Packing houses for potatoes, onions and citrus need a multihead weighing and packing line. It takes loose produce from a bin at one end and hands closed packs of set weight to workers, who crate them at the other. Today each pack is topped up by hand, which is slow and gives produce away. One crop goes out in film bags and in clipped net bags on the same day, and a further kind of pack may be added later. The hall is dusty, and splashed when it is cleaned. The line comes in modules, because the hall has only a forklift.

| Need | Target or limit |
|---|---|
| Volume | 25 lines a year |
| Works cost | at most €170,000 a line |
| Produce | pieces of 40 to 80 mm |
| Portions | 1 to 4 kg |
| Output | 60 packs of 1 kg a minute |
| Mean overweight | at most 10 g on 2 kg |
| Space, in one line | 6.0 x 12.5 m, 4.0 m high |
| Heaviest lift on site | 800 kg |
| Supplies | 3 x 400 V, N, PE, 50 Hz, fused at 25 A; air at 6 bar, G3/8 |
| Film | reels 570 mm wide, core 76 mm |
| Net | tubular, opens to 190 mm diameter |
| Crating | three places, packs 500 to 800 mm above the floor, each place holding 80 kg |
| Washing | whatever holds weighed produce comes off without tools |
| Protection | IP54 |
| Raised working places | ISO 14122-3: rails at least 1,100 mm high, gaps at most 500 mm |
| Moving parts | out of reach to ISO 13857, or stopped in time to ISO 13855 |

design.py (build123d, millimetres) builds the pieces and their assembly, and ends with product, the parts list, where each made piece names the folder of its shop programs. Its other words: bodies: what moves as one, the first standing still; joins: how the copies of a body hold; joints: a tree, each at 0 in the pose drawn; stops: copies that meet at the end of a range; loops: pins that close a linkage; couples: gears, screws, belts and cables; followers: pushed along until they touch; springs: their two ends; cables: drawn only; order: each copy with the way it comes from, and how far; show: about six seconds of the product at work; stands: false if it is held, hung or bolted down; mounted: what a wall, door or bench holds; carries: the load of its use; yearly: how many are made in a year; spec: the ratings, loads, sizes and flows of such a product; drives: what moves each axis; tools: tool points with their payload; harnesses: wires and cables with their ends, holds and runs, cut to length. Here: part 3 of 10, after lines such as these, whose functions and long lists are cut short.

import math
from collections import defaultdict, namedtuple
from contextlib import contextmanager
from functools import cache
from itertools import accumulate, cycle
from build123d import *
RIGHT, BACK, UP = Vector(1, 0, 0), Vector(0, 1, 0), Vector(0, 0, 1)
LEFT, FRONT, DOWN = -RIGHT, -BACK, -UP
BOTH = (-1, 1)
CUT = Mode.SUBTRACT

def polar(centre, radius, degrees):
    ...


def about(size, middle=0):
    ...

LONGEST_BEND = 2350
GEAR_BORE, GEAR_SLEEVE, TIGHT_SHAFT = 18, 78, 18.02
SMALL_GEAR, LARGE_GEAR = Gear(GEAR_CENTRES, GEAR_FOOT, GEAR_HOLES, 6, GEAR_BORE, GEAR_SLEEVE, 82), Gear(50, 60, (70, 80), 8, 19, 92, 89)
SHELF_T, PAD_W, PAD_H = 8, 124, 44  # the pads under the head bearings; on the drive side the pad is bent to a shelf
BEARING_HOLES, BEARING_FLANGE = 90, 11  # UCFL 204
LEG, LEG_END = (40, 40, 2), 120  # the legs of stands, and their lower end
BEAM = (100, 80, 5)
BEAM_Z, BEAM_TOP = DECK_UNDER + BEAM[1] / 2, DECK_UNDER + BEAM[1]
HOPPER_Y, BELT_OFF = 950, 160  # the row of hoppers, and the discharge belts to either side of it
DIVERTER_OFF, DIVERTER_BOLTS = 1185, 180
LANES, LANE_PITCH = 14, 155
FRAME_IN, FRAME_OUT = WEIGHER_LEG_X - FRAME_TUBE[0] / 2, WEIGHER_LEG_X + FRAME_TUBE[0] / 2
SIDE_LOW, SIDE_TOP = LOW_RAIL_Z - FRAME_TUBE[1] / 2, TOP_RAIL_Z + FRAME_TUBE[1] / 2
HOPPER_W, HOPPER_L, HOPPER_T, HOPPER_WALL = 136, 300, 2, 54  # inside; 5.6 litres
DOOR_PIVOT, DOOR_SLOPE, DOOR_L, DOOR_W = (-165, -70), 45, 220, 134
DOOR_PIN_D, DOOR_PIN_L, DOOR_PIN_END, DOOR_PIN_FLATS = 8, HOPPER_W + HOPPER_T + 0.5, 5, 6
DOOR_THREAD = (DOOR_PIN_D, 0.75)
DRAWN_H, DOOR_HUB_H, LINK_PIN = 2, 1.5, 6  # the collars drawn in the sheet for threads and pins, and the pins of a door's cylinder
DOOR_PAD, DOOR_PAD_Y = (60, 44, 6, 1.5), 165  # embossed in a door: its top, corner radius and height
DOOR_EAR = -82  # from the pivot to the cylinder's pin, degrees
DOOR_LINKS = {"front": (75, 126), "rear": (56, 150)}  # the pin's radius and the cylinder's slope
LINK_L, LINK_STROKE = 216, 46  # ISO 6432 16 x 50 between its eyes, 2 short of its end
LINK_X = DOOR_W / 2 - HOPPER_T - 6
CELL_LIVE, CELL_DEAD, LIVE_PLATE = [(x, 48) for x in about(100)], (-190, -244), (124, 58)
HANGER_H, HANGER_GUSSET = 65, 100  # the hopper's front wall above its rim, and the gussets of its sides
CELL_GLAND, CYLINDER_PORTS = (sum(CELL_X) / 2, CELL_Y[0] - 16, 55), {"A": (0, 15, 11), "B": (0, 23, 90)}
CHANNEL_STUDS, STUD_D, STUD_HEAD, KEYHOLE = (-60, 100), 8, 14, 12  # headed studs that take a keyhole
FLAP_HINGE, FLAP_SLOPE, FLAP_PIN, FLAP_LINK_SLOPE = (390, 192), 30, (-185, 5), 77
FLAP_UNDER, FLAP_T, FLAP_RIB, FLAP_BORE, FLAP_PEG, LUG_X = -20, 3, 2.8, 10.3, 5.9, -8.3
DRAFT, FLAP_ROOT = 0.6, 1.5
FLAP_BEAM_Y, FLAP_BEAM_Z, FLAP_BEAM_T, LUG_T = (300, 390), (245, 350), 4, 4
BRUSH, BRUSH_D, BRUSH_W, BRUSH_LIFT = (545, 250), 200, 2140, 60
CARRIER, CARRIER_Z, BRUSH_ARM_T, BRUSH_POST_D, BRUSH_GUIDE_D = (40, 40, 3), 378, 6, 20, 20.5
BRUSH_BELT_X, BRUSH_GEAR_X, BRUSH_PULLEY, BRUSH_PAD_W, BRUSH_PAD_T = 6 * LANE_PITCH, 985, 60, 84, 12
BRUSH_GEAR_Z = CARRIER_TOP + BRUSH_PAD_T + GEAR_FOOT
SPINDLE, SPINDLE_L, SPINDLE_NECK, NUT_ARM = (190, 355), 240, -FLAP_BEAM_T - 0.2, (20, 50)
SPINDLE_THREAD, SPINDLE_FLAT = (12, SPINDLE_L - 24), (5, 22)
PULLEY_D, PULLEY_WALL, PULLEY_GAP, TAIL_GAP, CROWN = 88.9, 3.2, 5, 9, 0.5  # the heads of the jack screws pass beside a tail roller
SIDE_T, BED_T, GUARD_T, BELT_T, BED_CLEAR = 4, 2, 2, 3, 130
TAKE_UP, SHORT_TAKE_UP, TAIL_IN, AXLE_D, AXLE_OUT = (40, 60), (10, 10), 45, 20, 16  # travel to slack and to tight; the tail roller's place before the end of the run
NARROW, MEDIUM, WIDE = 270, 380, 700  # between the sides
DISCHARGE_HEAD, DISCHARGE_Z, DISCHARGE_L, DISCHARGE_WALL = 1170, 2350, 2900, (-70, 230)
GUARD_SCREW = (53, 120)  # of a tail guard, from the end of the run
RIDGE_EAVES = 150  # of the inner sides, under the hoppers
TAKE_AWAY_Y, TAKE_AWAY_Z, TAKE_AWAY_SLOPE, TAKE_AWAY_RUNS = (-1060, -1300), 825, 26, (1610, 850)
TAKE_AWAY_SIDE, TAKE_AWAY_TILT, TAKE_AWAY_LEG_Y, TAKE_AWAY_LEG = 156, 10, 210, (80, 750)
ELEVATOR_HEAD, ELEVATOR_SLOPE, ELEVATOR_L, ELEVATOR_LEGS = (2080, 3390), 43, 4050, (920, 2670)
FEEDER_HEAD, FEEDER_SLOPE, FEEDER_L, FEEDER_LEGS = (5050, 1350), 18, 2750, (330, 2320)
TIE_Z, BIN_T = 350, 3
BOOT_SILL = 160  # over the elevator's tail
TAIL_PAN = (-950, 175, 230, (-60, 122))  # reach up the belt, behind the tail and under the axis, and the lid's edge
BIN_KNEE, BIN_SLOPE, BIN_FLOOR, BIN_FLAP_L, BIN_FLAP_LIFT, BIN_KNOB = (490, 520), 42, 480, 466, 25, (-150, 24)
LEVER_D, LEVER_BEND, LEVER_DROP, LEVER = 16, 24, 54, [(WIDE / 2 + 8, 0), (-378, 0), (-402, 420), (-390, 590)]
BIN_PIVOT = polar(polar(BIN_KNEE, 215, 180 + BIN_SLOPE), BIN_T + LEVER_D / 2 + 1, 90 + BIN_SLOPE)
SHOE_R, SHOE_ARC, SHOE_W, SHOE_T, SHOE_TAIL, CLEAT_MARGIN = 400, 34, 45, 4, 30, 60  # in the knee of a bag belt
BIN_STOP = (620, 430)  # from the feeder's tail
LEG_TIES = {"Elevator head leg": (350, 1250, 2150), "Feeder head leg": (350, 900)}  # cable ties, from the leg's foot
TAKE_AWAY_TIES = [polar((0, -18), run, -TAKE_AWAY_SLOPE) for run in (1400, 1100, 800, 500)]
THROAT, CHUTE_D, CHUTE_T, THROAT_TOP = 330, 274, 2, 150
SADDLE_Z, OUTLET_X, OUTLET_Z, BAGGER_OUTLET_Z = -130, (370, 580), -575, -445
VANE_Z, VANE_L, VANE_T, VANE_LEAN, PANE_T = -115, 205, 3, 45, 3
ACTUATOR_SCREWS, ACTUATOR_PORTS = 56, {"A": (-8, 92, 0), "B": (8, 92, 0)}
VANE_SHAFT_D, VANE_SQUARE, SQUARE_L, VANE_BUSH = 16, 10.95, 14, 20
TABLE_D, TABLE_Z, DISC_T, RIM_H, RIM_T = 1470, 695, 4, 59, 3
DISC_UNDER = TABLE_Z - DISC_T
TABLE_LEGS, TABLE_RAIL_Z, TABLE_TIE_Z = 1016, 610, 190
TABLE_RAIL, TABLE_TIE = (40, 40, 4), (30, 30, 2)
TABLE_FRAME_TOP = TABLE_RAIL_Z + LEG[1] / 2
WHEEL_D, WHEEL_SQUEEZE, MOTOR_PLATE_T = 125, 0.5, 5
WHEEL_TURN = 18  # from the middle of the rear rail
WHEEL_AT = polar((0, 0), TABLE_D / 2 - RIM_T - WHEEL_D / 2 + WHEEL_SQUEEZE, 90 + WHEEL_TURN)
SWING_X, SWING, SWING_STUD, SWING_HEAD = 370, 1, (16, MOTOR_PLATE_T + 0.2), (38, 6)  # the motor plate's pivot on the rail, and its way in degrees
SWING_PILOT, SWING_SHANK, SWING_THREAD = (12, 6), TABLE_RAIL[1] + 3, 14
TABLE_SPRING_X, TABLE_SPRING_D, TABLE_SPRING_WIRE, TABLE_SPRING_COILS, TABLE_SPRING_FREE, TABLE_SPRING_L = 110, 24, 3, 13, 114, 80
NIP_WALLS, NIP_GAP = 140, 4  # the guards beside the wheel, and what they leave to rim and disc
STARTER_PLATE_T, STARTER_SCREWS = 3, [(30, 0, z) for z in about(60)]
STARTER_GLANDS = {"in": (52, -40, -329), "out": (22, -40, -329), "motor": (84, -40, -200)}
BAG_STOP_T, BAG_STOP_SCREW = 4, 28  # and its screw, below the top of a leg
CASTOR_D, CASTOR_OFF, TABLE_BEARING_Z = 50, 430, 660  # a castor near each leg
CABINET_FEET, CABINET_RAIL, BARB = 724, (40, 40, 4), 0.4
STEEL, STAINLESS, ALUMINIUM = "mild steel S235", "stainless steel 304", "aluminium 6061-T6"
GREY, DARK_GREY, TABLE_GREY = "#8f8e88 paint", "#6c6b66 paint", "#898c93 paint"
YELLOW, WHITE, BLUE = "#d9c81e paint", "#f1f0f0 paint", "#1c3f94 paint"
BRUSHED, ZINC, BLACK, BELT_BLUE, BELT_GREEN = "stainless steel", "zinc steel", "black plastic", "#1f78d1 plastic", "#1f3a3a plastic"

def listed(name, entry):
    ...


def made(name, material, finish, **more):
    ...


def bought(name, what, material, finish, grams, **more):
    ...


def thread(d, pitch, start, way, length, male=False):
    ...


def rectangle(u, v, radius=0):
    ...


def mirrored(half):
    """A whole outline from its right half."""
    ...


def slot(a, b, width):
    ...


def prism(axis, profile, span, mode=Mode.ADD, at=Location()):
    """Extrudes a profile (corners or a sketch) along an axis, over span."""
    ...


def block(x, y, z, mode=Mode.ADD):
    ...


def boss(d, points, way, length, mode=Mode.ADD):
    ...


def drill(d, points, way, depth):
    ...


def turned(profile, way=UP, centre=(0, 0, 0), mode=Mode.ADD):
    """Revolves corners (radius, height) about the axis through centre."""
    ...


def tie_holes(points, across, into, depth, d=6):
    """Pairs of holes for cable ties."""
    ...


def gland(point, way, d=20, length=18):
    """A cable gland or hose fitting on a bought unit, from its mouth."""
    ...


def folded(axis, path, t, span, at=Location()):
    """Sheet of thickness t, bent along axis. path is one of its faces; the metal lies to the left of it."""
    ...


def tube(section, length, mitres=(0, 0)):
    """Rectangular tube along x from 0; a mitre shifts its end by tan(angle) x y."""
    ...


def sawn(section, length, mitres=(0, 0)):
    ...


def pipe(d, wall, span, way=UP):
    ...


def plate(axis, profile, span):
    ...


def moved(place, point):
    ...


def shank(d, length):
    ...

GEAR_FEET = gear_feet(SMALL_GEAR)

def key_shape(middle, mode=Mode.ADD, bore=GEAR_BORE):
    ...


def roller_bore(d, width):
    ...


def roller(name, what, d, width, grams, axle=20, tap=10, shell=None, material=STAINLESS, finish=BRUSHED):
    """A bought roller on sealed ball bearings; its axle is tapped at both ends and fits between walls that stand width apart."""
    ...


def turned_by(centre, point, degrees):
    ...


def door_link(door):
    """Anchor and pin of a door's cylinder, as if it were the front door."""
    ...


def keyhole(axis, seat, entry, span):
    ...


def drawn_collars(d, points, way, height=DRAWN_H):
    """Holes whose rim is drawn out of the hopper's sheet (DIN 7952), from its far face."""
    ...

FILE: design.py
def hopper_half(door):
    """One side and the end wall behind it. The side reaches out in front to the anchor of a door's cylinder.
    Toward the load cell both sides rise in gussets, which carry the wall that hangs on its studs."""
    half, end, t, hanger = HOPPER_W / 2, HOPPER_L / 2, HOPPER_T, door == "rear"
    (y, z), _ = door_link(door)
    pivots = [(half, s * DOOR_PIVOT[0], DOOR_PIVOT[1]) for s in (1, -1)]
    ear, relief = -HOPPER_WALL - 3, end - 6
    folded("z", [(half + t, relief), (half + t, end + t), (-half, end + t)], t, (-HOPPER_WALL, HANGER_H * hanger))
    rim = [(relief, HANGER_H), (end - HANGER_GUSSET, 0), (-end, 0)] if hanger else [(relief, 0), (HANGER_GUSSET - end, 0), (-relief, HANGER_H), (-end - 10, HANGER_H)]
    prism("x", [*rim, (y - 13, z + 16, 8), (y - 13, z - 13, 8), (-178, -76), (0, -236, 10), (178, -76, 10), (178, ear, 5), (relief, ear)], (half, half + t))
    drawn_collars(LINK_PIN, [(half, y, z)], RIGHT)
    drawn_collars(DOOR_PIN_D, pivots[:1], RIGHT)
    drill(DOOR_PIN_D + 0.3, pivots[1:], RIGHT, t)


@made("Hopper right half", STAINLESS, BRUSHED, threads=[thread(*DOOR_THREAD, (HOPPER_W / 2, *DOOR_PIVOT), RIGHT, HOPPER_T + DRAWN_H)])
def make_hopper_right_half():
    with BuildPart() as piece:
        hopper_half("front")
    return piece.part


@made("Hopper left half", STAINLESS, BRUSHED, threads=[thread(*DOOR_THREAD, (HOPPER_W / 2, *DOOR_PIVOT), RIGHT, HOPPER_T + DRAWN_H)])
def make_hopper_left_half():
    """Its end wall hooks onto the load cell's studs, so the hopper lifts off for washing."""
    with BuildPart() as piece:
        hopper_half("rear")
        for x, z in CELL_LIVE:
            keyhole("y", (x, z), (x, z - KEYHOLE), (HOPPER_L / 2, HOPPER_L / 2 + HOPPER_T))
    return piece.part


@made("Hopper door", STAINLESS, BRUSHED)
def make_hopper_door():
    """About its pivot, with the tip toward +y."""
    half, (length, width, corner, height) = DOOR_W / 2, DOOR_PAD
    with BuildPart() as piece:
        folded("y", [(half, -58), (half, 12), (-half, 12), (-half, -12)], HOPPER_T, (-10, DOOR_L))
        prism("x", [(-10, 13), (-10, -12, 5), (52, -58, 8), (72, -58, 8), (110, -12), (DOOR_L, -1), (DOOR_L, 13)], about(DOOR_W), Mode.INTERSECT)
        for s in BOTH:
            drawn_collars(DOOR_PIN_D + 0.2, [(s * half, 0, 0)], LEFT * s, DOOR_HUB_H)
        drawn_collars(LINK_PIN, [(half - HOPPER_T, *polar((0, 0), radius, DOOR_EAR + DOOR_SLOPE)) for radius, _ in DOOR_LINKS.values()], RIGHT)
        for face, mode in ((12 - HOPPER_T, Mode.ADD), (12, CUT)):
            with BuildSketch(Plane((0, DOOR_PAD_Y, face), x_dir=RIGHT, z_dir=DOWN)):
                RectangleRounded(length + 2 * height, width + 2 * height, corner + height)
            extrude(amount=height, taper=45, mode=mode)
    return piece.part


@made("Door pin", "stainless steel 303", "chrome", threads=[thread(*DOOR_THREAD, (0, 0, 0), DOWN, DOOR_PIN_END, True)])
def make_door_pin():
    """Set like a stud, with thread lock. Hard-chromed, so that the door's drawn hubs run on it without bushes"""
    top = DOOR_PIN_L + DOOR_PIN_END
    with BuildPart() as piece:
        shank(DOOR_PIN_D, DOOR_PIN_END)
        boss(DOOR_PIN_D, [(0, 0, 0)], UP, top)
        for s in BOTH:
            block(about(DOOR_PIN_D), (s * DOOR_PIN_FLATS / 2, s * DOOR_PIN_D), (DOOR_PIN_L, top), CUT)
    return piece.part


def eye_pin(z, face, wall, barb):
    """The pin that is captive in a cylinder's eye: its shoulder lies on the sheet at wall. The rear one has a spring ring, which snaps out behind the drawn collar."""
    r, far = LINK_PIN / 2 - 0.03, wall + HOPPER_T + DRAWN_H + 0.1
    turned([(0, face - 1), (5, face - 1), (5, wall - 0.1), (r, wall - 0.1), *[(u, far) for u in sorted({r, r + barb})], (r - 0.5, far + 2), (0, far + 2)], RIGHT, (0, 0, z))


def eyed_cylinder(name, rear_eye, pinned=False):
    """rear_eye: its width, and its reach behind the pin."""
    what, (width, reach) = f"round air cylinder 16 x 50 with PTFE-lined eyes {LINK_PIN}{', captive snap-in pins' * pinned} and elbow speed controls", rear_eye

    def barrel():
        with BuildPart() as piece:
            turned([(0, 12), (8.8, 12), (8.8, 108), (8, 108), (8, 126), (3.03, 126), (3.03, 92), (8, 92), (8, 30), (0, 30)])
            prism("x", mirrored([(width / 2, 12), (width / 2, -reach, 0.4 * width)]), about(12))
            for _, y, z in CYLINDER_PORTS.values():
                prism("x", [(6, z + 6), (y - 4, z + 6), (y - 4, z), (y + 4, z), (y + 4, z + 14), (6, z + 14)], about(8))
            if pinned:
                eye_pin(0, 6, HOPPER_W / 2 - LINK_X, BARB)
            else:
                drill(LINK_PIN + 0.05, [(-6, 0, 0)], RIGHT, 12)
        return piece.part

    def piston_rod():
        with BuildPart() as piece:
            turned([(0, 78), (7.97, 78), (7.97, 90), (3, 90), (3, LINK_L - 30), (5, LINK_L - 30), (5, LINK_L - 6), (0, LINK_L - 6)])
            boss(18, [(-5.8, 0, LINK_L)], RIGHT, 11.6)
            if pinned:
                eye_pin(LINK_L, 5.8, DOOR_W / 2 - HOPPER_T - LINK_X, 0)
            else:
                drill(LINK_PIN + 0.05, [(-6, 0, LINK_L)], RIGHT, 12)
        return piece.part

    bought(name, what, STAINLESS, BRUSHED, 95)(barrel)
    bought(f"{name} rod", what, STAINLESS, "chrome", 55)(piston_rod)


eyed_cylinder("Door cylinder", (16, 8), True)
eyed_cylinder("Flap cylinder", (12.8, 8))
FLAP_RIB_X = 6 + FLAP_RIB / 2


def flap_rib(profile, x):
    root, lean = FLAP_UNDER + FLAP_T, 40 * math.tan(math.radians(DRAFT))
    with BuildPart() as rib:
        prism("x", profile, about(FLAP_RIB, x))
        prism("y", [(x + u, z) for u, z in mirrored([(FLAP_RIB / 2, root), (FLAP_RIB / 2 - lean, root + 40)])], (-300, 20), Mode.INTERSECT)
    return rib.part


@made("Lane flap", "acetal (POM)", "white plastic")
def make_lane_flap():
    """About its hinge. Two ears embrace the lug, and the cylinder lies captive between the lug and the long rib. Tongue and bracket in one piece"""
    top, (y, z) = FLAP_UNDER + FLAP_T, FLAP_PIN
    ear = [(13, top), (12, 12, 10), (-10, 12, 10)]
    ribs = [flap_rib([(-30, top), *ear], x) for x in (*about(LUG_T + 0.3 + FLAP_RIB, LUG_X), *about(80))]
    ribs.append(flap_rib([(y - 70, top), *ear, (-40, top + 8, 20), (y + 20, z + 12, 20), (y - 12, z + 12, 10)], FLAP_RIB_X))
    with BuildPart() as piece:
        prism("z", mirrored([(18, -295, 15), (65, -205, 40), (65, 15, 6)]), (FLAP_UNDER, top))
        add(ribs)
        tongue = piece.faces().filter_by(Plane.XY).filter_by_position(Axis.Z, *about(0.1, top))[0]
        fillet([edge for root in tongue.inner_wires() for edge in root.edges()], FLAP_ROOT)
        boss(FLAP_PEG, [(FLAP_RIB_X, y, z)], LEFT, 17)
        drill(FLAP_BORE, [(-50, 0, 0)], RIGHT, 100)
    return piece.part


# ---------------------------------------------------------------- weigher: brush


def make_brush():
    """Bristles in two lengths, with the belt's pulley between them."""
    end, r, gap = BRUSH_W / 2 - 5, BRUSH_D / 2, about(26, BRUSH_BELT_X)
    with BuildPart() as piece:
        turned([(0, -end), (r, -end), (r, gap[0]), (BRUSH_PULLEY / 2, gap[0]), (BRUSH_PULLEY / 2, gap[1]), (r, gap[1]), (r, end), (0, end)], RIGHT)
        roller_bore(20, BRUSH_W)
    return piece.part


roller("Brush", "brush roller", BRUSH_D, BRUSH_W, 14000, shell=make_brush, material="PA6", finish="#d8d8d0 plastic")


@made("Brush post", STAINLESS, BRUSHED)
def make_brush_post():
    """Bright bar, greased. It stands in its guides, with 0.5 of play, while the carrier is welded onto it."""
    with BuildPart() as piece:
        boss(BRUSH_POST_D, [(0, 0, 0)], DOWN, CARRIER_Z - CARRIER[1] / 2 - SIDE_LOW + BRUSH_LIFT)
    return piece.part


@made("Brush carrier", STAINLESS, BRUSHED)
def make_brush_carrier():
    return sawn(CARRIER, 2 * FRAME_OUT)


@made("Brush arm", STAINLESS, BRUSHED)
def make_brush_arm():
    top = CARRIER_Z - CARRIER[1] / 2 - BRUSH[1]
    with BuildPart() as piece:
        prism("x", [(-20, top), (-20, -20, 15), (20, -20, 15), (20, top)], about(BRUSH_ARM_T))
        drill(11, [(-BRUSH_ARM_T, 0, 0)], RIGHT, 2 * BRUSH_ARM_T)
    return piece.part


@made("Brush motor pad", STAINLESS, BRUSHED)
def make_brush_motor_pad():
    with BuildPart() as piece:
        prism("z", rectangle(about(BRUSH_PAD_W), about(96), 6), (-BRUSH_PAD_T, 0))
        drill(6.6, [(x, y, 0) for x, y, _ in GEAR_FEET], DOWN, BRUSH_PAD_T)
    return piece.part


@made("Brush pulley", "stainless steel 303", BRUSHED)
def make_brush_pulley():
    middle, r = BRUSH_BELT_X - BRUSH_GEAR_X, BRUSH_PULLEY / 2
    with BuildPart() as piece:
        turned([(0, middle - 12), (r + 3, middle - 12), (r + 3, middle - 9), (r, middle - 9), (r, middle + 9), (r + 3, middle + 9), (r + 3, middle + 12), (13, middle + 12),
                (13, -GEAR_SLEEVE / 2), (TIGHT_SHAFT / 2, -GEAR_SLEEVE / 2), (TIGHT_SHAFT / 2, GEAR_SLEEVE / 2), (0, GEAR_SLEEVE / 2)], RIGHT)
        key_shape(0, CUT)
    return piece.part


@bought("Brush belt", "elastic flat belt PU 16 x 2, welded endless in place at 6% stretch", "rubber PU", "#2e8b6a plastic", 25)
def make_brush_belt():
    ends = (0, 0), (0, BRUSH_GEAR_Z - BRUSH[1])
    with BuildPart() as piece:
        prism("x", slot(*ends, BRUSH_PULLEY + 4), about(16))
        prism("x", slot(*ends, BRUSH_PULLEY), about(16), CUT)
    return piece.part


@made("Brush belt guard", STAINLESS, BRUSHED)
def make_brush_belt_guard():
    """About the driving pulley, whose rim closes its side"""
    r, foot = BRUSH_PULLEY / 2 + 7, BRUSH[1] + BRUSH_D / 2 + 3 - BRUSH_GEAR_Z
    with BuildPart() as piece:
        folded("x", mirrored([(r, foot), (r, 15), (15, r)])[::-1], GUARD_T, (-30, 0))
    return piece.part


@made("Spindle nut arm", STAINLESS, BRUSHED, threads=[thread(16, 2, (0, 0, 0), UP, NUT_ARM[0])])
def make_spindle_nut_arm():
    with BuildPart() as piece:
        block(about(NUT_ARM[1]), (-16, BRUSH[0] - SPINDLE[1] + 12), (0, NUT_ARM[0]))
        drill(16, [(0, 0, 0)], UP, NUT_ARM[0])
    return piece.part


@made("Brush spindle", "stainless steel 303", BRUSHED, threads=[thread(16, 2, (0, 0, SPINDLE_THREAD[0]), UP, SPINDLE_THREAD[1] - SPINDLE_THREAD[0], True)])
def make_brush_spindle():
    """A nut below the flap beam holds it with 0.2 of end play."""
    neck = SPINDLE_NECK
    with BuildPart() as piece:
        turned([(0, neck - 10), (5, neck - 10), (5, neck), (5.95, neck), (5.95, 0), (8, 0), (8, SPINDLE_THREAD[1]), (5.99, SPINDLE_THREAD[1]), (5.99, SPINDLE_L), (0, SPINDLE_L)])
        block((SPINDLE_FLAT[0], 8), about(12), (SPINDLE_L - SPINDLE_FLAT[1], SPINDLE_L), CUT)
    return piece.part


@bought("Handwheel", "spoked handwheel 140, bore 12, with handle", "PA6", "#23263a plastic", 260, threads=[thread(6, 1, (17, 0, -15), LEFT, 11)])
def make_handwheel():
    with BuildPart() as piece:
        turned(rectangle((52, 70), about(16), 4))
        boss(34, [(0, 0, -24)], UP, 30)
        for k in range(3):
            prism("z", rectangle((0, 60), about(14)), about(6), at=Rot(0, 0, 60 + 120 * k))
        turned([(0, 0), (4.5, 0), (4.5, 14), (9, 55, 5), (0, 55)], centre=(*polar((0, 0), 61, 165), 0))
        drill(12, [(0, 0, -24)], UP, 30)
        drill(6, [(17, 0, -15)], LEFT, 17)
    return piece.part


# ---------------------------------------------------------------- belt conveyors

STUB_SHOULDER = PULLEY_GAP + SIDE_T + SHELF_T
STUB_SEAT_D, STUB_SEAT_END = 20.02, PULLEY_GAP + SIDE_T + SMALL_GEAR.out - GEAR_SLEEVE / 2
TAKE_AWAY_KNEE = polar((0, 0), TAKE_AWAY_RUNS[0], -TAKE_AWAY_SLOPE)
TAKE_AWAY_PATH = [(0, 0), TAKE_AWAY_KNEE, polar(TAKE_AWAY_KNEE, TAKE_AWAY_RUNS[1], 0)]
TAKE_AWAY_TAIL = polar(TAKE_AWAY_PATH[-1], TAIL_IN, 180)

WIDTHS = {"Narrow": NARROW, "Medium": MEDIUM, "Wide": WIDE}


def over_knee(height):
    """The point that lies so high over both runs of a bag conveyor."""
    return polar(TAKE_AWAY_KNEE, height / math.cos(math.radians(TAKE_AWAY_SLOPE / 2)), 90 - TAKE_AWAY_SLOPE / 2)


def jack_taps(width):
    return [(x, AXLE_D / 2, 0) for x in about(width + SIDE_T)]


def tail_axle(width):
    """Its ends slide in the sides' slots, and are tapped across for the jack screws."""
    with BuildPart() as piece:
        boss(AXLE_D, [(-width / 2 - AXLE_OUT, 0, 0)], RIGHT, width + 2 * AXLE_OUT)
        for s in BOTH:
            boss(AXLE_D + 10, [(s * (width / 2 - 10), 0, 0)], RIGHT * -s, 10)
            block((s * (width / 2 - 4), s * width / 2), about(10), about(AXLE_D + 10))
        drill(10, jack_taps(width), FRONT, AXLE_D)
    return piece.part


def crowned_shell(width):
    r, end = PULLEY_D / 2, width / 2 - TAIL_GAP
    with BuildPart() as piece:
        turned([(v, u) for u, v in mirrored([(end, 0), (end, r - CROWN), (end / 2, r)])], RIGHT)
        roller_bore(AXLE_D, width)
    return piece.part


def tail_roller(size, grams):
    width = WIDTHS[size]
    what, axle_grams = f"crowned take-up roller {PULLEY_D:.0f} x {width}", round(0.0062 * AXLE_D ** 2 * width)
    bought(f"{size} tail roller axle", what, STAINLESS, BRUSHED, axle_grams, threads=[thread(10, 1.5, p, FRONT, AXLE_D) for p in jack_taps(width)])(lambda: tail_axle(width))
    bought(f"{size} tail roller", what, STAINLESS, BRUSHED, grams - axle_grams)(lambda: crowned_shell(width))


roller("Medium roller", "conveyor roller", PULLEY_D, MEDIUM, 3500)
tail_roller("Narrow", 2600)
tail_roller("Medium", 3500)
tail_roller("Wide", 6200)


@bought("Flange bearing", "flange bearing unit UCFL 204", "cast iron", "#b9bcc0 paint", 330)
def make_flange_bearing():
    """On a wall at x = 0."""
    with BuildPart() as piece:
        prism("x", [(0, 34, 28), (-73, 0, 12), (0, -34, 28), (73, 0, 12)], (0, BEARING_FLANGE))
        turned([(0, 0), (29, 0), (29, 20), (25, 25.5), (0, 25.5)], RIGHT)
        turned([(0, 0), (15.5, 0), (15.5, 7.95), (19.03, 7.95), (19.03, 22.05), (15.5, 22.05), (15.5, 26), (0, 26)], RIGHT, mode=CUT)
        drill(12, [(0, y, 0) for y in about(BEARING_HOLES)], RIGHT, BEARING_FLANGE)
    return piece.part


@bought("Flange bearing ring", "flange bearing unit UCFL 204", "bearing steel 100Cr6", "steel", 140)
def make_flange_bearing_ring():
    with BuildPart() as piece:
        turned([(10, 0), (13, 0), (14.8, 2), (14.8, 8), (19, 8), (19, 22), (14.8, 22), (14.8, 33), (10, 33)], RIGHT)
    return piece.part


def pulley_stub(end):
    r, seat = PULLEY_D / 2 - PULLEY_WALL, STUB_SEAT_D / 2
    lead_in = [(seat - 0.4, end[0][1])] * (seat - end[0][0] > 1)
    turned([(0, -10), (r - 1, -10), (r, -9), (r, 0), (12.5, 0), (12.5, STUB_SHOULDER), (seat, STUB_SHOULDER), (seat, end[0][1] - 1.5), *lead_in, *end], RIGHT)


@made("Plain stub", STAINLESS, BRUSHED)
def make_plain_stub():
    with BuildPart() as piece:
        pulley_stub([(0, STUB_SEAT_END - 3)])
    return piece.part


def drive_stub(gear):
    r, end = (gear.bore - 0.02) / 2, STUB_SEAT_END + gear.sleeve
    with BuildPart() as piece:
        pulley_stub([(r, STUB_SEAT_END), (r, end - 1), (r - 1, end), (0, end)])
        key_shape(end - gear.sleeve / 2, CUT, gear.bore)
    return piece.part


@made("Drive stub", STAINLESS, BRUSHED)
def make_drive_stub():
    return drive_stub(SMALL_GEAR)


@made("Feeder stub", STAINLESS, BRUSHED)
def make_feeder_stub():
    return drive_stub(LARGE_GEAR)


def pulley_shell(width):
    return pipe(PULLEY_D, PULLEY_WALL, about(width - 2 * PULLEY_GAP), RIGHT)


@made("Narrow pulley shell", STAINLESS, BRUSHED)
def make_narrow_pulley_shell():
    return pulley_shell(NARROW)


@made("Medium pulley shell", STAINLESS, BRUSHED)
def make_medium_pulley_shell():
    return pulley_shell(MEDIUM)


@made("Wide pulley shell", STAINLESS, BRUSHED)
def make_wide_pulley_shell():
    return pulley_shell(WIDE)


def head_seat(tilt, reach):
    """Room for the tips of the bearing's bolts, and the slot through which the pulley's shaft comes in."""
    drill(11, [(-SIDE_T, *polar((0, 0), y, tilt)) for y in about(BEARING_HOLES)], RIGHT, 2 * SIDE_T)
    prism("x", slot((0, 0), polar((0, 0), reach, tilt + 90), 28), about(SIDE_T), CUT)


def take_up(y, z=0, travel=TAKE_UP):
    """The slot of a tail roller at (y, z). The jack screw bears on its closed end; its mouth has room for a spanner."""
    head = y + travel[1] + AXLE_D / 2
    prism("x", [(v, z + u) for u, v in mirrored([(AXLE_D / 2 + 0.1, y - travel[0] - AXLE_D / 2), (AXLE_D / 2 + 0.1, head - 4), (22, head - 4), (22, head + 90)])], about(SIDE_T), CUT)


def slider_bed(width, run):
    with BuildPart() as piece:
        top = PULLEY_D / 2 - 0.5
        folded("y", [(width / 2, top - 45), (width / 2, top), (-width / 2, top), (-width / 2, top - 45)], BED_T, (BED_CLEAR / 2, run - BED_CLEAR))
        if run > LONGEST_BEND:  # the flanges are notched, and bent in two strokes
            for x in about(width):
                block(about(6 * BED_T, x), about(20, run / 2), (top - 45, top + 1), CUT)
    return piece.part


def belt(path, width, cleat=0, pitch=400, margin=35):
    """An endless belt round pulleys at path, with cleats of that height."""
    r, span = PULLEY_D / 2 + BELT_T, about(width - 4 * PULLEY_GAP)
    with BuildPart() as piece:
        for a, b in zip(path, path[1:]):
            prism("x", slot(a, b, 2 * r), span)
            run = Pos(0, *a) * Rot(math.degrees(math.atan2(b[1] - a[1], b[0] - a[0])), 0, 0)
            if cleat:
                with Locations(*[run * Pos(0, y, 0) for y in range(110, int(math.dist(a, b)) - 60, pitch)]):
                    Box(width - 2 * margin, 6, 2 * (r + cleat))
        for a, b in zip(path, path[1:]):
            prism("x", slot(a, b, PULLEY_D), span, CUT)
    return piece.part


def discharge_side():
    (low, top), end = DISCHARGE_WALL, DISCHARGE_L + 65
    prism("x", [(-185, low), (end, low), (end, top, 5), (-170, top, 60), (-240, 170, 60), (-240, 90, 60)], about(SIDE_T))
    head_seat(90, 64)
    prism("x", slot((-64, 0), (-64, low), 29), about(SIDE_T), CUT)
    take_up(DISCHARGE_L - TAIL_IN)
    drill(6, [(-SIDE_T, DISCHARGE_L + GUARD_SCREW[0], GUARD_SCREW[1])], RIGHT, 2 * SIDE_T)

@made("Discharge side", STAINLESS, BRUSHED)
def make_discharge_side():
    with BuildPart() as piece:
        discharge_side()
    return piece.part


@made("Discharge inner side", STAINLESS, BRUSHED)
def make_discharge_inner_side():
    """Cut low under the hoppers, so that they come off their cells and out to the front; its edge is folded over, and roofs half the gap to the other belt"""
    row, reach = LANES * LANE_PITCH + 20, BELT_OFF - NARROW / 2 - SIDE_T - 0.5
    with BuildPart() as piece:
        discharge_side()
        block(about(SIDE_T), about(row + 2 * SIDE_T, DISCHARGE_HEAD), (RIDGE_EAVES - 8, DISCHARGE_WALL[1]), CUT)
        folded("y", [(-SIDE_T / 2 - reach, RIDGE_EAVES + reach), (-SIDE_T / 2, RIDGE_EAVES), (-SIDE_T / 2, RIDGE_EAVES - 8)], SIDE_T, about(row, DISCHARGE_HEAD))
    return piece.part


@made("Discharge bed", STAINLESS, BRUSHED)
def make_discharge_bed():
    return slider_bed(NARROW, DISCHARGE_L)


@made("Discharge hood", STAINLESS, BRUSHED)
def make_discharge_hood():
    with BuildPart() as piece:
        folded("x", [(-20, 224), (-165, 224), (-230, 168), (-230, 92), (-176, DISCHARGE_WALL[0] + 2)], GUARD_T, about(NARROW))
    return piece.part


@made("Discharge stand", STAINLESS, BRUSHED)
def make_discharge_stand():
    top = DISCHARGE_Z - BEAM_TOP - 54
    with BuildPart() as piece:
        folded("y", [(-NARROW / 2, top), (-NARROW / 2, 0), (NARROW / 2, 0), (NARROW / 2, top)], SIDE_T, about(50))
        drill(11, [(0, 0, 0)], UP, SIDE_T)
    return piece.part


@made("Tail guard", STAINLESS, YELLOW)
def make_tail_guard():
    half = NARROW / 2 + SIDE_T
    with BuildPart() as piece:
        folded("z", [(-half, 42), (-half, 72), (half, 72), (half, 42)], GUARD_T, (DISCHARGE_WALL[0], 215))
        drill(6.6, [(-NARROW, *GUARD_SCREW)], RIGHT, 2 * NARROW)
    return piece.part


@bought("Discharge belt", "endless food belt PU 250 x 3", "rubber PU", BELT_BLUE, 5200)
def make_discharge_belt():
    return belt([(0, 0), (DISCHARGE_L - TAIL_IN, 0)], NARROW)


@made("Bag conveyor side", STEEL, DARK_GREY)
def make_bag_conveyor_side():
    with BuildPart() as piece:
        for a, b in zip(TAKE_AWAY_PATH, TAKE_AWAY_PATH[1:]):
            prism("x", slot(a, b, TAKE_AWAY_SIDE), about(SIDE_T))
        head_seat(TAKE_AWAY_TILT, 120)
        drill(11, [(-SIDE_T, *TAKE_AWAY_KNEE)], RIGHT, 2 * SIDE_T)
        take_up(*TAKE_AWAY_TAIL)
        tie_holes([(-SIDE_T, *p) for p in TAKE_AWAY_TIES], Vector(0, *polar((0, 0), 1, 90 - TAKE_AWAY_SLOPE)), RIGHT, 2 * SIDE_T)
    return piece.part


@made("Bag incline bed", STAINLESS, BRUSHED)
def make_bag_incline_bed():
    return slider_bed(MEDIUM, TAKE_AWAY_RUNS[0])


@made("Bag landing bed", STAINLESS, BRUSHED)
def make_bag_landing_bed():
    return slider_bed(MEDIUM, TAKE_AWAY_RUNS[1])


@made("Belt skid", STAINLESS, BRUSHED)
def make_belt_skid():
    """About the centre of its arc. A long shoe that holds the belt's edge down through the knee, on 35 x 180 at 0.03 N/mm2"""
    def face(r):
        ends = [polar(polar((0, 0), r, 270 + s * SHOE_ARC / 2), s * SHOE_TAIL, s * SHOE_ARC / 2) for s in BOTH]
        return [ends[0], (0, -r / math.cos(math.radians(SHOE_ARC / 2)), r), ends[1]]

    return plate("x", face(SHOE_R) + face(SHOE_R - SHOE_T)[::-1], about(SHOE_W))


@made("Nip guard", STEEL, YELLOW)
def make_nip_guard():
    with BuildPart() as piece:
        turned(rectangle((PULLEY_D / 2 + 7, TAKE_AWAY_SIDE / 2), about(3)), RIGHT)
        block(about(3), (-32, 100), about(200), CUT)
    return piece.part


def tied_leg(name, blank):
    with BuildPart() as piece:
        add(blank)
        tie_holes([(x, -LEG[0] / 2, 0) for x in LEG_TIES[name]], UP, BACK, 2 * LEG[2])
    return piece.part


@made("Bag conveyor leg", STEEL, GREY)
def make_bag_conveyor_leg():
    return sawn(LEG, TAKE_AWAY_LEG[1] - TAKE_AWAY_LEG[0])


@made("Bag conveyor sole", STEEL, GREY)
def make_bag_conveyor_sole():
    legs = MEDIUM + 2 * SIDE_T + LEG[0]
    with BuildPart() as piece:
        prism("z", rectangle(about(legs + 50), about(50), 5), (-10, 0))
        drill(16, [(x, 0, 0) for x in about(legs)], DOWN, 10)
    return piece.part


@made("Bag conveyor heel", STEEL, DARK_GREY)
def make_bag_conveyor_heel():
    half = MEDIUM / 2 + 2 * SIDE_T
    with BuildPart() as piece:
        folded("y", [(-half, 90), (-half, 0), (half, 0), (half, 90)], SIDE_T, about(60))
    return piece.part


@bought("Bag belt", "endless cross-rigid food belt PU 360 x 3 with cleats 25 x 260", "rubber PU", BELT_BLUE, 7000)
def make_bag_belt():
    """Its upper run follows the shoes through the knee."""
    straight, r, span = belt([*TAKE_AWAY_PATH[:2], TAKE_AWAY_TAIL], MEDIUM, 25, margin=CLEAT_MARGIN), PULLEY_D / 2 + BELT_T, about(MEDIUM - 4 * PULLEY_GAP)
    with BuildPart() as piece:
        add(straight)
        for depth, mode in ((0, Mode.ADD), (BELT_T, CUT)):
            corner, reach = over_knee(r - depth), (SHOE_R + depth) * math.tan(math.radians(TAKE_AWAY_SLOPE / 2))
            prism("x", [polar(corner, reach, 180 - TAKE_AWAY_SLOPE), (*corner, SHOE_R + depth), polar(corner, reach, 0), TAKE_AWAY_KNEE], span, mode)
    return piece.part


@made("Elevator side", STEEL, GREY)
def make_elevator_side():
    """It covers the ends of the cleats on both runs."""
    with BuildPart() as piece:
        prism("x", [(-85, -115, 70), (ELEVATOR_L + 75, -115, 60), (ELEVATOR_L + 75, 115, 60), (-85, 115, 80)], about(SIDE_T))
        head_seat(0, 130)
        take_up(ELEVATOR_L - TAIL_IN)
    return piece.part


@made("Elevator bed", STAINLESS, BRUSHED)
def make_elevator_bed():
    return slider_bed(WIDE, ELEVATOR_L)


@made("Elevator boot", STEEL, GREY)
def make_elevator_boot():
    """From the tail roller, upright"""
    half = WIDE / 2 + SIDE_T
    with BuildPart() as piece:
        folded("z", [(-half, -560), (-half, 0), (half, 0), (half, -560)], 2, (130, 600))
        prism("x", [(5, BOOT_SILL), (-20, BOOT_SILL), (-40, 130), (-540, 600), (5, 600)], about(2 * WIDE), Mode.INTERSECT)
    return piece.part


@bought("Boot brush", "strip brush 696 x 130, stiff bristles in a weld-on stainless holder", STAINLESS, BLACK, 900)
def make_boot_brush():
    """Leans up the belt and shuts the gap under the boot's back wall; the cleats pass through it"""
    tip = turned_by((0, 0), (-85, PULLEY_D / 2 + BELT_T + 1), -ELEVATOR_SLOPE)
    return plate("x", [(0, BOOT_SILL + 50), (0, BOOT_SILL), tip, polar(tip, 12, 180 - ELEVATOR_SLOPE), (-10, BOOT_SILL + 5), (-10, BOOT_SILL + 20), (-2, BOOT_SILL + 28), (-2, BOOT_SILL + 50)], about(WIDE - 4))


@made("Tail pan", STEEL, GREY)
def make_tail_pan():
    """Guards the elevator's tail. Its floor stays 120 clear of the cleats (ISO 13854, an arm), and the nip lies 900 inside its mouth (ISO 13857)"""
    (front, rear, depth, lid), half = TAIL_PAN, WIDE / 2
    with BuildPart() as piece:
        folded("y", [(-half, -45), (-half, -depth), (half, -depth), (half, -45)], GUARD_T, (front, rear - 5))
        folded("x", [(front, -depth), (rear, -depth), (rear, lid[1]), lid], GUARD_T, about(WIDE - 26))  # the jack screws pass beside it
        drill(8, [(x, rear - 25, -depth) for x in (0, *about(half))], UP, GUARD_T)  # drains
    return piece.part


@bought("Elevator belt", "endless food belt PU 680 x 3 with cleats 60", "rubber PU", BELT_BLUE, 28000)
def make_elevator_belt():
    return belt([(0, 0), (ELEVATOR_L - TAIL_IN, 0)], WIDE, 60, 300, 12)


@made("Feeder side", STEEL, GREY)
def make_feeder_side():
    with BuildPart() as piece:
        prism("x", [(-80, -70, 60), (FEEDER_L + 110, -70, 70), (FEEDER_L + 110, 140, 70), (FEEDER_L - 200, 270, 40), (-80, 270, 40)], about(SIDE_T))
        head_seat(0, 290)
        take_up(FEEDER_L - TAIL_IN)
    return piece.part


@made("Feeder bed", STAINLESS, BRUSHED)
def make_feeder_bed():
    return slider_bed(WIDE, FEEDER_L)


BIN_LIP = polar(BIN_KNEE, BIN_FLOOR, 180 + BIN_SLOPE)
BIN_REST = Vector(BIN_PIVOT) - Vector(polar(BIN_LIP, BIN_T, 90 + BIN_SLOPE))  # the shut flap lies on the lip
BIN_FLAP_SLOPE = math.degrees(math.atan2(BIN_REST.Y, BIN_REST.X) - math.asin(BIN_T / 2 / BIN_REST.length))


@made("Bin cheek", STEEL, GREY)
def make_bin_cheek():
    """The knob that clamps the flap runs in its slot. Knob and stop box may go on either side."""
    r, shut = math.hypot(*BIN_KNOB), math.degrees(math.atan2(*BIN_KNOB[::-1])) + BIN_FLAP_SLOPE
    with BuildLine() as way:
        CenterArc(BIN_PIVOT, r, shut, math.degrees(0.5 / r) - BIN_FLAP_LIFT)
    with BuildSketch() as quadrant:
        SlotArc(way.edge(), 9)
    with BuildPart() as piece:
        prism("x", [(680, 935, 10), (875, 430, 150), (465, 235, 150), (55, 110), (-765, 400), (-1065, 600), (365, 570, 40), (585, 935, 10)], about(BIN_T))
        drill(LEVER_D + 0.4, [(-BIN_T, *BIN_PIVOT)], RIGHT, 2 * BIN_T)
        drill(6.6, [(-BIN_T, BIN_STOP[0] + y, BIN_STOP[1] + z) for y, _, z in station_taps("Stop box")], RIGHT, 2 * BIN_T)
        prism("x", quadrant.sketch, about(BIN_T), CUT)
    return piece.part


@made("Bin handle", STEEL, DARK_GREY)
def make_bin_handle():
    """The flap's shaft and its lever, bent from one bar."""
    with BuildPart() as piece:
        with BuildLine() as way:
            FilletPolyline(*LEVER, radius=LEVER_BEND)
        with BuildSketch(Plane((*LEVER[0], 0), z_dir=LEFT)):
            Circle(LEVER_D / 2)
        sweep(path=way.line)
    return piece.part


@made("Bin flap", STEEL, DARK_GREY, threads=[thread(8, 1.25, (BIN_T - WIDE / 2, *BIN_KNOB), RIGHT, BIN_T)])
def make_bin_flap():
    """About its shaft, with its edge toward -y"""
    half = WIDE / 2 - BIN_T
    with BuildPart() as piece:
        folded("y", [(-half, 40), (-half, -BIN_T / 2), (half - 1, -BIN_T / 2), (half - 1, 40)], BIN_T, (-BIN_FLAP_L, -LEVER_D / 2))
        drill(8, [(-half, *BIN_KNOB)], RIGHT, BIN_T)
    return piece.part


@made("Bin back", STEEL, "#c5bc98 paint")
def make_bin_back():
    with BuildPart() as piece:
        folded("x", [BIN_LIP, BIN_KNEE, (660, 928)], BIN_T, about(WIDE - 2 * BIN_T))
    return piece.part


@bought("Feeder belt", "endless food belt PU 680 x 3, grip face", "rubber PU", BELT_BLUE, 14000)
def make_feeder_belt():
    return belt([(0, 0), (FEEDER_L - TAIL_IN, 0)], WIDE)


def incline_leg(head, slope, y):
    return sawn(LEG, round(head[1] - y * math.tan(math.radians(slope))) + 20 - LEG_END)


@made("Elevator head leg", STEEL, GREY)
def make_elevator_head_leg():
    return tied_leg("Elevator head leg", incline_leg(ELEVATOR_HEAD, ELEVATOR_SLOPE, ELEVATOR_LEGS[0]))


@made("Elevator tail leg", STEEL, GREY)
def make_elevator_tail_leg():
    return incline_leg(ELEVATOR_HEAD, ELEVATOR_SLOPE, ELEVATOR_LEGS[1])


@made("Feeder head leg", STEEL, GREY)
def make_feeder_head_leg():
    return tied_leg("Feeder head leg", incline_leg(FEEDER_HEAD, FEEDER_SLOPE, FEEDER_LEGS[0]))


@made("Elevator tie", STEEL, GREY)
def make_elevator_tie():
    return sawn(TABLE_TIE, ELEVATOR_LEGS[1] - ELEVATOR_LEGS[0] - LEG[0])


@made("Feeder tie", STEEL, GREY)
def make_feeder_tie():
    return sawn(TABLE_TIE, FEEDER_LEGS[1] - FEEDER_LEGS[0] - LEG[0])


@made("Cross tie", STEEL, GREY)
def make_cross_tie():
    return sawn(TABLE_TIE, WIDE + 2 * SIDE_T)


# ---------------------------------------------------------------- diverters

CHUTE_ROOF = [(THROAT / 2, THROAT_TOP), (THROAT / 2, -25), (470, -110), (OUTLET_X[1], -330)]
CHUTE_LIPS = {"Diverter roof": (OUTLET_X[1], OUTLET_Z), "Diverter short roof": (OUTLET_X[1], BAGGER_OUTLET_Z)}
CHUTE_SADDLE = [(OUTLET_X[0], OUTLET_Z), (OUTLET_X[0], OUTLET_Z + 35), (0, SADDLE_Z), (-OUTLET_X[0], BAGGER_OUTLET_Z + 15), (-OUTLET_X[0], BAGGER_OUTLET_Z)]  # the bagger stands toward -x
CHUTE_WINDOW = [(255, -320, 5), (545, -320, 5), (490, -205, 5)]


def chute_face():
    prism("y", [*mirrored(CHUTE_ROOF[::-1]), (-OUTLET_X[1], BAGGER_OUTLET_Z), *CHUTE_SADDLE[::-1], CHUTE_LIPS["Diverter roof"]], about(CHUTE_T))
    drill(VANE_BUSH, [(0, -CHUTE_T, VANE_Z)], BACK, 2 * CHUTE_T)


def chute_back():
    chute_face()
    drill(6.6, [(x, -CHUTE_T, VANE_Z) for x in about(ACTUATOR_SCREWS)], BACK, 2 * CHUTE_T)


@made("Diverter front", STAINLESS, BRUSHED)
def make_diverter_front():
    with BuildPart() as piece:
        chute_face()
        prism("y", CHUTE_WINDOW, about(CHUTE_T), CUT)
    return piece.part


@made("Diverter back", STAINLESS, BRUSHED)
def make_diverter_back():
    with BuildPart() as piece:
        chute_back()
    return piece.part


@made("Diverter open back", STAINLESS, BRUSHED)
def make_diverter_open_back():
    with BuildPart() as piece:
        chute_back()
        block(about(THROAT), about(CHUTE_T), (0, THROAT_TOP), CUT)
    return piece.part


def chute_roof(name):
    with BuildPart() as piece:
        folded("y", [CHUTE_LIPS[name], *CHUTE_ROOF[::-1]], CHUTE_T, about(CHUTE_D))
        drill(11, [(THROAT / 2, y, BEAM[1] / 2) for y in about(DIVERTER_BOLTS)], LEFT, CHUTE_T)
    return piece.part


@made("Diverter roof", STAINLESS, BRUSHED)
def make_diverter_roof():
    return chute_roof("Diverter roof")


@made("Diverter short roof", STAINLESS, BRUSHED)
def make_diverter_short_roof():
    return chute_roof("Diverter short roof")


@made("Diverter saddle", STAINLESS, BRUSHED)
def make_diverter_saddle():
    with BuildPart() as piece:
        folded("y", CHUTE_SADDLE[::-1], CHUTE_T, about(CHUTE_D))
    return piece.part


@made("Diverter pane", "PET", "clear")
def make_diverter_pane():
    return plate("y", [(215, -330, 4), (561, -330, 4), (495, -191, 4)], about(PANE_T))


@made("Slide", STAINLESS, BRUSHED)
def make_slide():
    """Falls toward its lip at the origin"""
    run, slope = 2 * BELT_OFF, math.degrees(math.atan2(THROAT_TOP, 2 * BELT_OFF))
    with BuildPart() as piece:
        folded("y", [(-THROAT / 2, 160), (-THROAT / 2, 0), (THROAT / 2, 0), (THROAT / 2, 160)], CHUTE_T, (0, math.hypot(run, THROAT_TOP) - 25), Rot(slope, 0, 0))
        prism("x", rectangle((-CHUTE_T, run), (0, THROAT_TOP + 5)), about(THROAT), Mode.INTERSECT)
        for x in about(THROAT - CHUTE_T):
            prism("x", [(-CHUTE_T, 10), (60, 60), (-CHUTE_T, THROAT_TOP + 5)], about(CHUTE_T, x))
    return piece.part


@made("Vane", STAINLESS, BRUSHED)
def make_vane():
    return plate("x", rectangle((2.3 - CHUTE_D / 2, CHUTE_D / 2 - 1), (VANE_SHAFT_D / 2, VANE_L), 2), about(VANE_T))


def square_shaft(span, flats):
    """Along y; its square end suits ISO 5211 F04."""
    with BuildPart() as piece:
        boss(VANE_SHAFT_D, [(0, span[0], 0)], BACK, span[1] - span[0])
        block(about(flats), (span[1], span[1] + SQUARE_L), about(flats))
    return piece.part


@made("Vane shaft", STAINLESS, BRUSHED)
def make_vane_shaft():
    return square_shaft((-CHUTE_D / 2 - 12, CHUTE_D / 2 + CHUTE_T), VANE_SQUARE)


@bought("Vane bush", "clip-in flanged plain bearing 16 x 20 for 2 mm sheet", "acetal", "white plastic", 3)
def make_vane_bush():
    """From the outside of the sheet."""
    bore, r = VANE_SHAFT_D / 2 + 0.05, VANE_BUSH / 2
    with BuildPart() as piece:
        turned([(bore, -8), (r + 4, -8), (r + 4, 0), (r, 0), (r, CHUTE_T), (r + BARB, CHUTE_T), (r - 0.5, CHUTE_T + 2), (bore, CHUTE_T + 2)], BACK)
    return piece.part


ACTUATOR = "pneumatic rotary actuator 90 degrees, 10 N m at 6 bar"


@bought("Rotary actuator", ACTUATOR, ALUMINIUM, "aluminium", 850, threads=[thread(6, 1, (x, 0, 0), BACK, 14) for x in about(ACTUATOR_SCREWS)])
def make_rotary_actuator():
    with BuildPart() as piece:
        prism("y", rectangle(about(72), about(64), 8), (0, 80))
        turned([(0, 0), (11.03, 0), (11.03, 19.95), (18.1, 19.95), (18.1, 60.05), (0, 60.05)], BACK, mode=CUT)
        drill(6, [(x, 0, 0) for x in about(ACTUATOR_SCREWS)], BACK, 14)
        boss(10, ACTUATOR_PORTS.values(), FRONT, 12)
    return piece.part


@bought("Rotary actuator pinion", ACTUATOR, "steel C45", "steel", 250)
def make_rotary_actuator_pinion():
    with BuildPart() as piece:
        turned([(0, 0.5), (11, 0.5), (11, 20), (18, 20), (18, 60), (0, 60)], BACK)
        block(about(11), (0, 16), about(11), CUT)
    return piece.part


# ---------------------------------------------------------------- rotary tables

TABLE_RAIL_L = TABLE_LEGS - LEG[0]
FLANGE_SCREWS = [polar((0, 0), 50, 30 + 120 * k) for k in range(3)]
CASTOR_AXLE = DISC_UNDER - TABLE_FRAME_TOP - CASTOR_D / 2


@made("Short leg", STEEL, TABLE_GREY)
def make_short_leg():
    """Of the tables and the feeder's tail. Both walls are tapped in line, so that the bag stop may go on any leg."""
    length = TABLE_FRAME_TOP - LEG_END
    with BuildPart() as piece:
        tube(LEG, length)
        drill(6, [(length - BAG_STOP_SCREW, LEG[0] / 2, 0)], FRONT, LEG[0])
    return piece.part


@made("Table rail", STEEL, TABLE_GREY)
def make_table_rail():
    """Tapped for spindle, castors and the motor plate's pivot, and with a pocket for the spring of a drive on either side."""
    middle = TABLE_RAIL_L / 2
    with BuildPart() as piece:
        tube(TABLE_RAIL, TABLE_RAIL_L)
        drill(10, [(x, 0, LEG[1] / 2) for x in (middle, *about(2 * CASTOR_OFF, middle))], DOWN, 6)
        for d, s in zip((10, SWING_PILOT[0]), BOTH):
            drill(d, [(x, 0, s * LEG[1] / 2) for x in about(2 * SWING_X, middle)], DOWN * s, 6)
        drill(TABLE_SPRING_D + 1, [(x, LEG[0] / 2, 0) for x in about(2 * TABLE_SPRING_X, middle)], FRONT, TABLE_RAIL[2])
    return piece.part


@made("Table tie", STEEL, TABLE_GREY)
def make_table_tie():
    return sawn(TABLE_TIE, TABLE_RAIL_L)


TABLE_SPRING_SEAT = TABLE_RAIL_L / 2 + TABLE_RAIL[2]


def table_motor_plate(s):
    """About the table's axis; s is the side of the wheel. It swings on the rail, so the wheel follows the rim's run-out and its own wear.
    Two walls are folded up to shut the nip in, and a tab is folded down for the spring"""
    t, half, rail, x = MOTOR_PLATE_T, NIP_WALLS / 2, TABLE_LEGS / 2, s * TABLE_SPRING_X
    wheel = Pos(-s * WHEEL_AT[0], WHEEL_AT[1]) * Rot(0, 0, -s * WHEEL_TURN)
    end = round(math.sqrt((TABLE_D / 2 - RIM_T - NIP_GAP) ** 2 - (half + t) ** 2) - math.hypot(*WHEEL_AT))
    top, seat, z = DISC_UNDER - TABLE_FRAME_TOP - NIP_GAP, TABLE_SPRING_SEAT + TABLE_SPRING_L, TABLE_RAIL_Z - TABLE_FRAME_TOP
    head = [(*list(moved(wheel, (s * u, v)))[:2], r) for u, v, r in ((-60, -30, 3), (-60, 63, 3), (60, 63, 3), (60, -60, 20))]
    arm = [(SWING_X + 22, rail + 22, 15), (SWING_X + 22, rail - 22, 15), (TABLE_SPRING_X + 12, rail - 22, 5), (TABLE_SPRING_X + 12, seat + 45, 3)]
    with BuildPart() as piece:
        prism("z", head + [(s * u, v, r) for u, v, r in arm], (0, t))
        folded("y", [(half, top), (half, t), (-half, t), (-half, top)], t, (-12, end), wheel)
        folded("y", [(x + s * t / 2, z - 14), (x + s * t / 2, 0), (x + s * 20, 0)][::s], t, (seat, seat + 35))
        prism("x", rectangle((seat - 14, seat + 5), about(TABLE_SPRING_D - 2 * TABLE_SPRING_WIRE - 1, z), 3), about(t, x))
        drill(SWING_STUD[0], [(s * SWING_X, rail, 0)], UP, t)
        drill(50, [wheel.position], UP, t)
        drill(6.6, [wheel.position + Vector(p) for p in FLANGE_SCREWS], UP, t)
    return piece.part


@made("Table motor plate", STEEL, TABLE_GREY)
def make_table_motor_plate():
    return table_motor_plate(1)


@made("Left table motor plate", STEEL, TABLE_GREY)
def make_left_table_motor_plate():
    return table_motor_plate(-1)


@made("Swing stud", STEEL, ZINC, threads=[thread(10, 1.5, (0, 0, -SWING_SHANK), UP, SWING_THREAD, True)])
def make_swing_stud():
    """Piloted in the rail's upper wall and screwed into the lower, with thread lock; its head holds the motor plate on the rail with 0.2 of play"""
    (d, shoulder), (head, height) = SWING_STUD, SWING_HEAD
    with BuildPart() as piece:
        shank(10, SWING_SHANK)
        boss(SWING_PILOT[0] - 0.1, [(0, 0, 0)], DOWN, SWING_PILOT[1])
        boss(d - 0.1, [(0, 0, 0)], UP, shoulder)
        boss(head, [(0, 0, shoulder)], UP, height)
        drill(5, [(x, 0, shoulder) for x in about(26)], UP, height)
    return piece.part


@made("Table spring", "spring steel", ZINC)
def make_table_spring():
    """230 N, which is 310 N of the wheel on the rim; 2 of run-out changes it by 8%"""
    return pipe(TABLE_SPRING_D, TABLE_SPRING_WIRE, (0, TABLE_SPRING_L))


@made("Table spindle", STEEL, "steel")
def make_table_spindle():
    seat = TABLE_BEARING_Z - TABLE_FRAME_TOP
    with BuildPart() as piece:
        turned([(0, -6), (5, -6), (5, 0), (15, 0), (15, seat), (12.5, seat), (12.5, seat + 15), (11.5, seat + 16), (0, seat + 16)])
    return piece.part


@listed("Table bearing inner", {"bought": "BEARING 6205"})
def make_table_bearing_inner():
    return pipe(33.6, 4.3, (0, 15))


@listed("Table bearing outer", {"bought": "BEARING 6205"})
def make_table_bearing_outer():
    return pipe(52, 9.15, (0, 15))


@made("Table hub", STEEL, WHITE)
def make_table_hub():
    top = DISC_UNDER - TABLE_BEARING_Z
    with BuildPart() as piece:
        turned([(27, -3), (35, -3), (35, top), (22, top), (22, 15), (25.99, 15), (25.99, -2)])
    return piece.part


@made("Table disc", STEEL, WHITE)
def make_table_disc():
    with BuildPart() as piece:
        boss(TABLE_D - 2 * RIM_T, [(0, 0, 0)], UP, DISC_T)
    return piece.part


@made("Table rim", STEEL, TABLE_GREY)
def make_table_rim():
    return pipe(TABLE_D, RIM_T, (-RIM_H, 0))


@made("Bag stop", STAINLESS, "#c5cfdb paint")
def make_bag_stop():
    """From the top of a leg, round the rim and over the disc."""
    with BuildPart() as piece:
        prism("x", [(15, -55, 4), (15, 0, 4), (-25, 0, 4), (-25, 76, 4), (380, 76, 4), (380, 122, 8), (-52, 122, 8), (-52, -20, 8), (-25, -55, 4)], (0, BAG_STOP_T))
        drill(6.6, [(0, 0, -BAG_STOP_SCREW)], RIGHT, BAG_STOP_T)
    return piece.part


@made("Starter plate", STEEL, TABLE_GREY)
def make_starter_plate():
    with BuildPart() as piece:
        prism("y", rectangle(about(130), about(90), 4), (0, STARTER_PLATE_T))
        drill(6.6, STARTER_SCREWS, BACK, STARTER_PLATE_T)
    return piece.part


@bought("Table starter", "enclosed inverter with motor switch, 400 V 0.37 kW, IP65", "PC", "#c4ced3 plastic", 2200, threads=[thread(6, 1, p, FRONT, 12) for p in STARTER_SCREWS])
def make_table_starter():
    with BuildPart() as piece:
        prism("y", rectangle((-45, 45), (-90, 45), 8), (-70, 0))
        prism("y", rectangle((-45, 70), (-315, -90), 8), (-80, 0))
        boss(34, [(0, -70, 0)], FRONT, 4)
        block(about(8), (-86, -74), about(32))
        for name, mouth in STARTER_GLANDS.items():
            gland(mouth, RIGHT if name == "motor" else DOWN, 22, 14)
        drill(6, STARTER_SCREWS, FRONT, 12)
    return piece.part


@bought("Castor fork", "fixed castor 50 with stem M10", STEEL, ZINC, 130, threads=[thread(10, 1.5, (0, 0, 0), DOWN, 15, True)])
def make_castor_fork():
    with BuildPart() as piece:
        prism("x", [(-20, 0), (20, 0), (9, CASTOR_AXLE + 10, 6), (-9, CASTOR_AXLE + 10, 6)], about(26))
        block(about(20.2), about(50), (3, 60), CUT)
        boss(8, [(-15, 0, CASTOR_AXLE)], RIGHT, 30)
        shank(10, 15)
    return piece.part
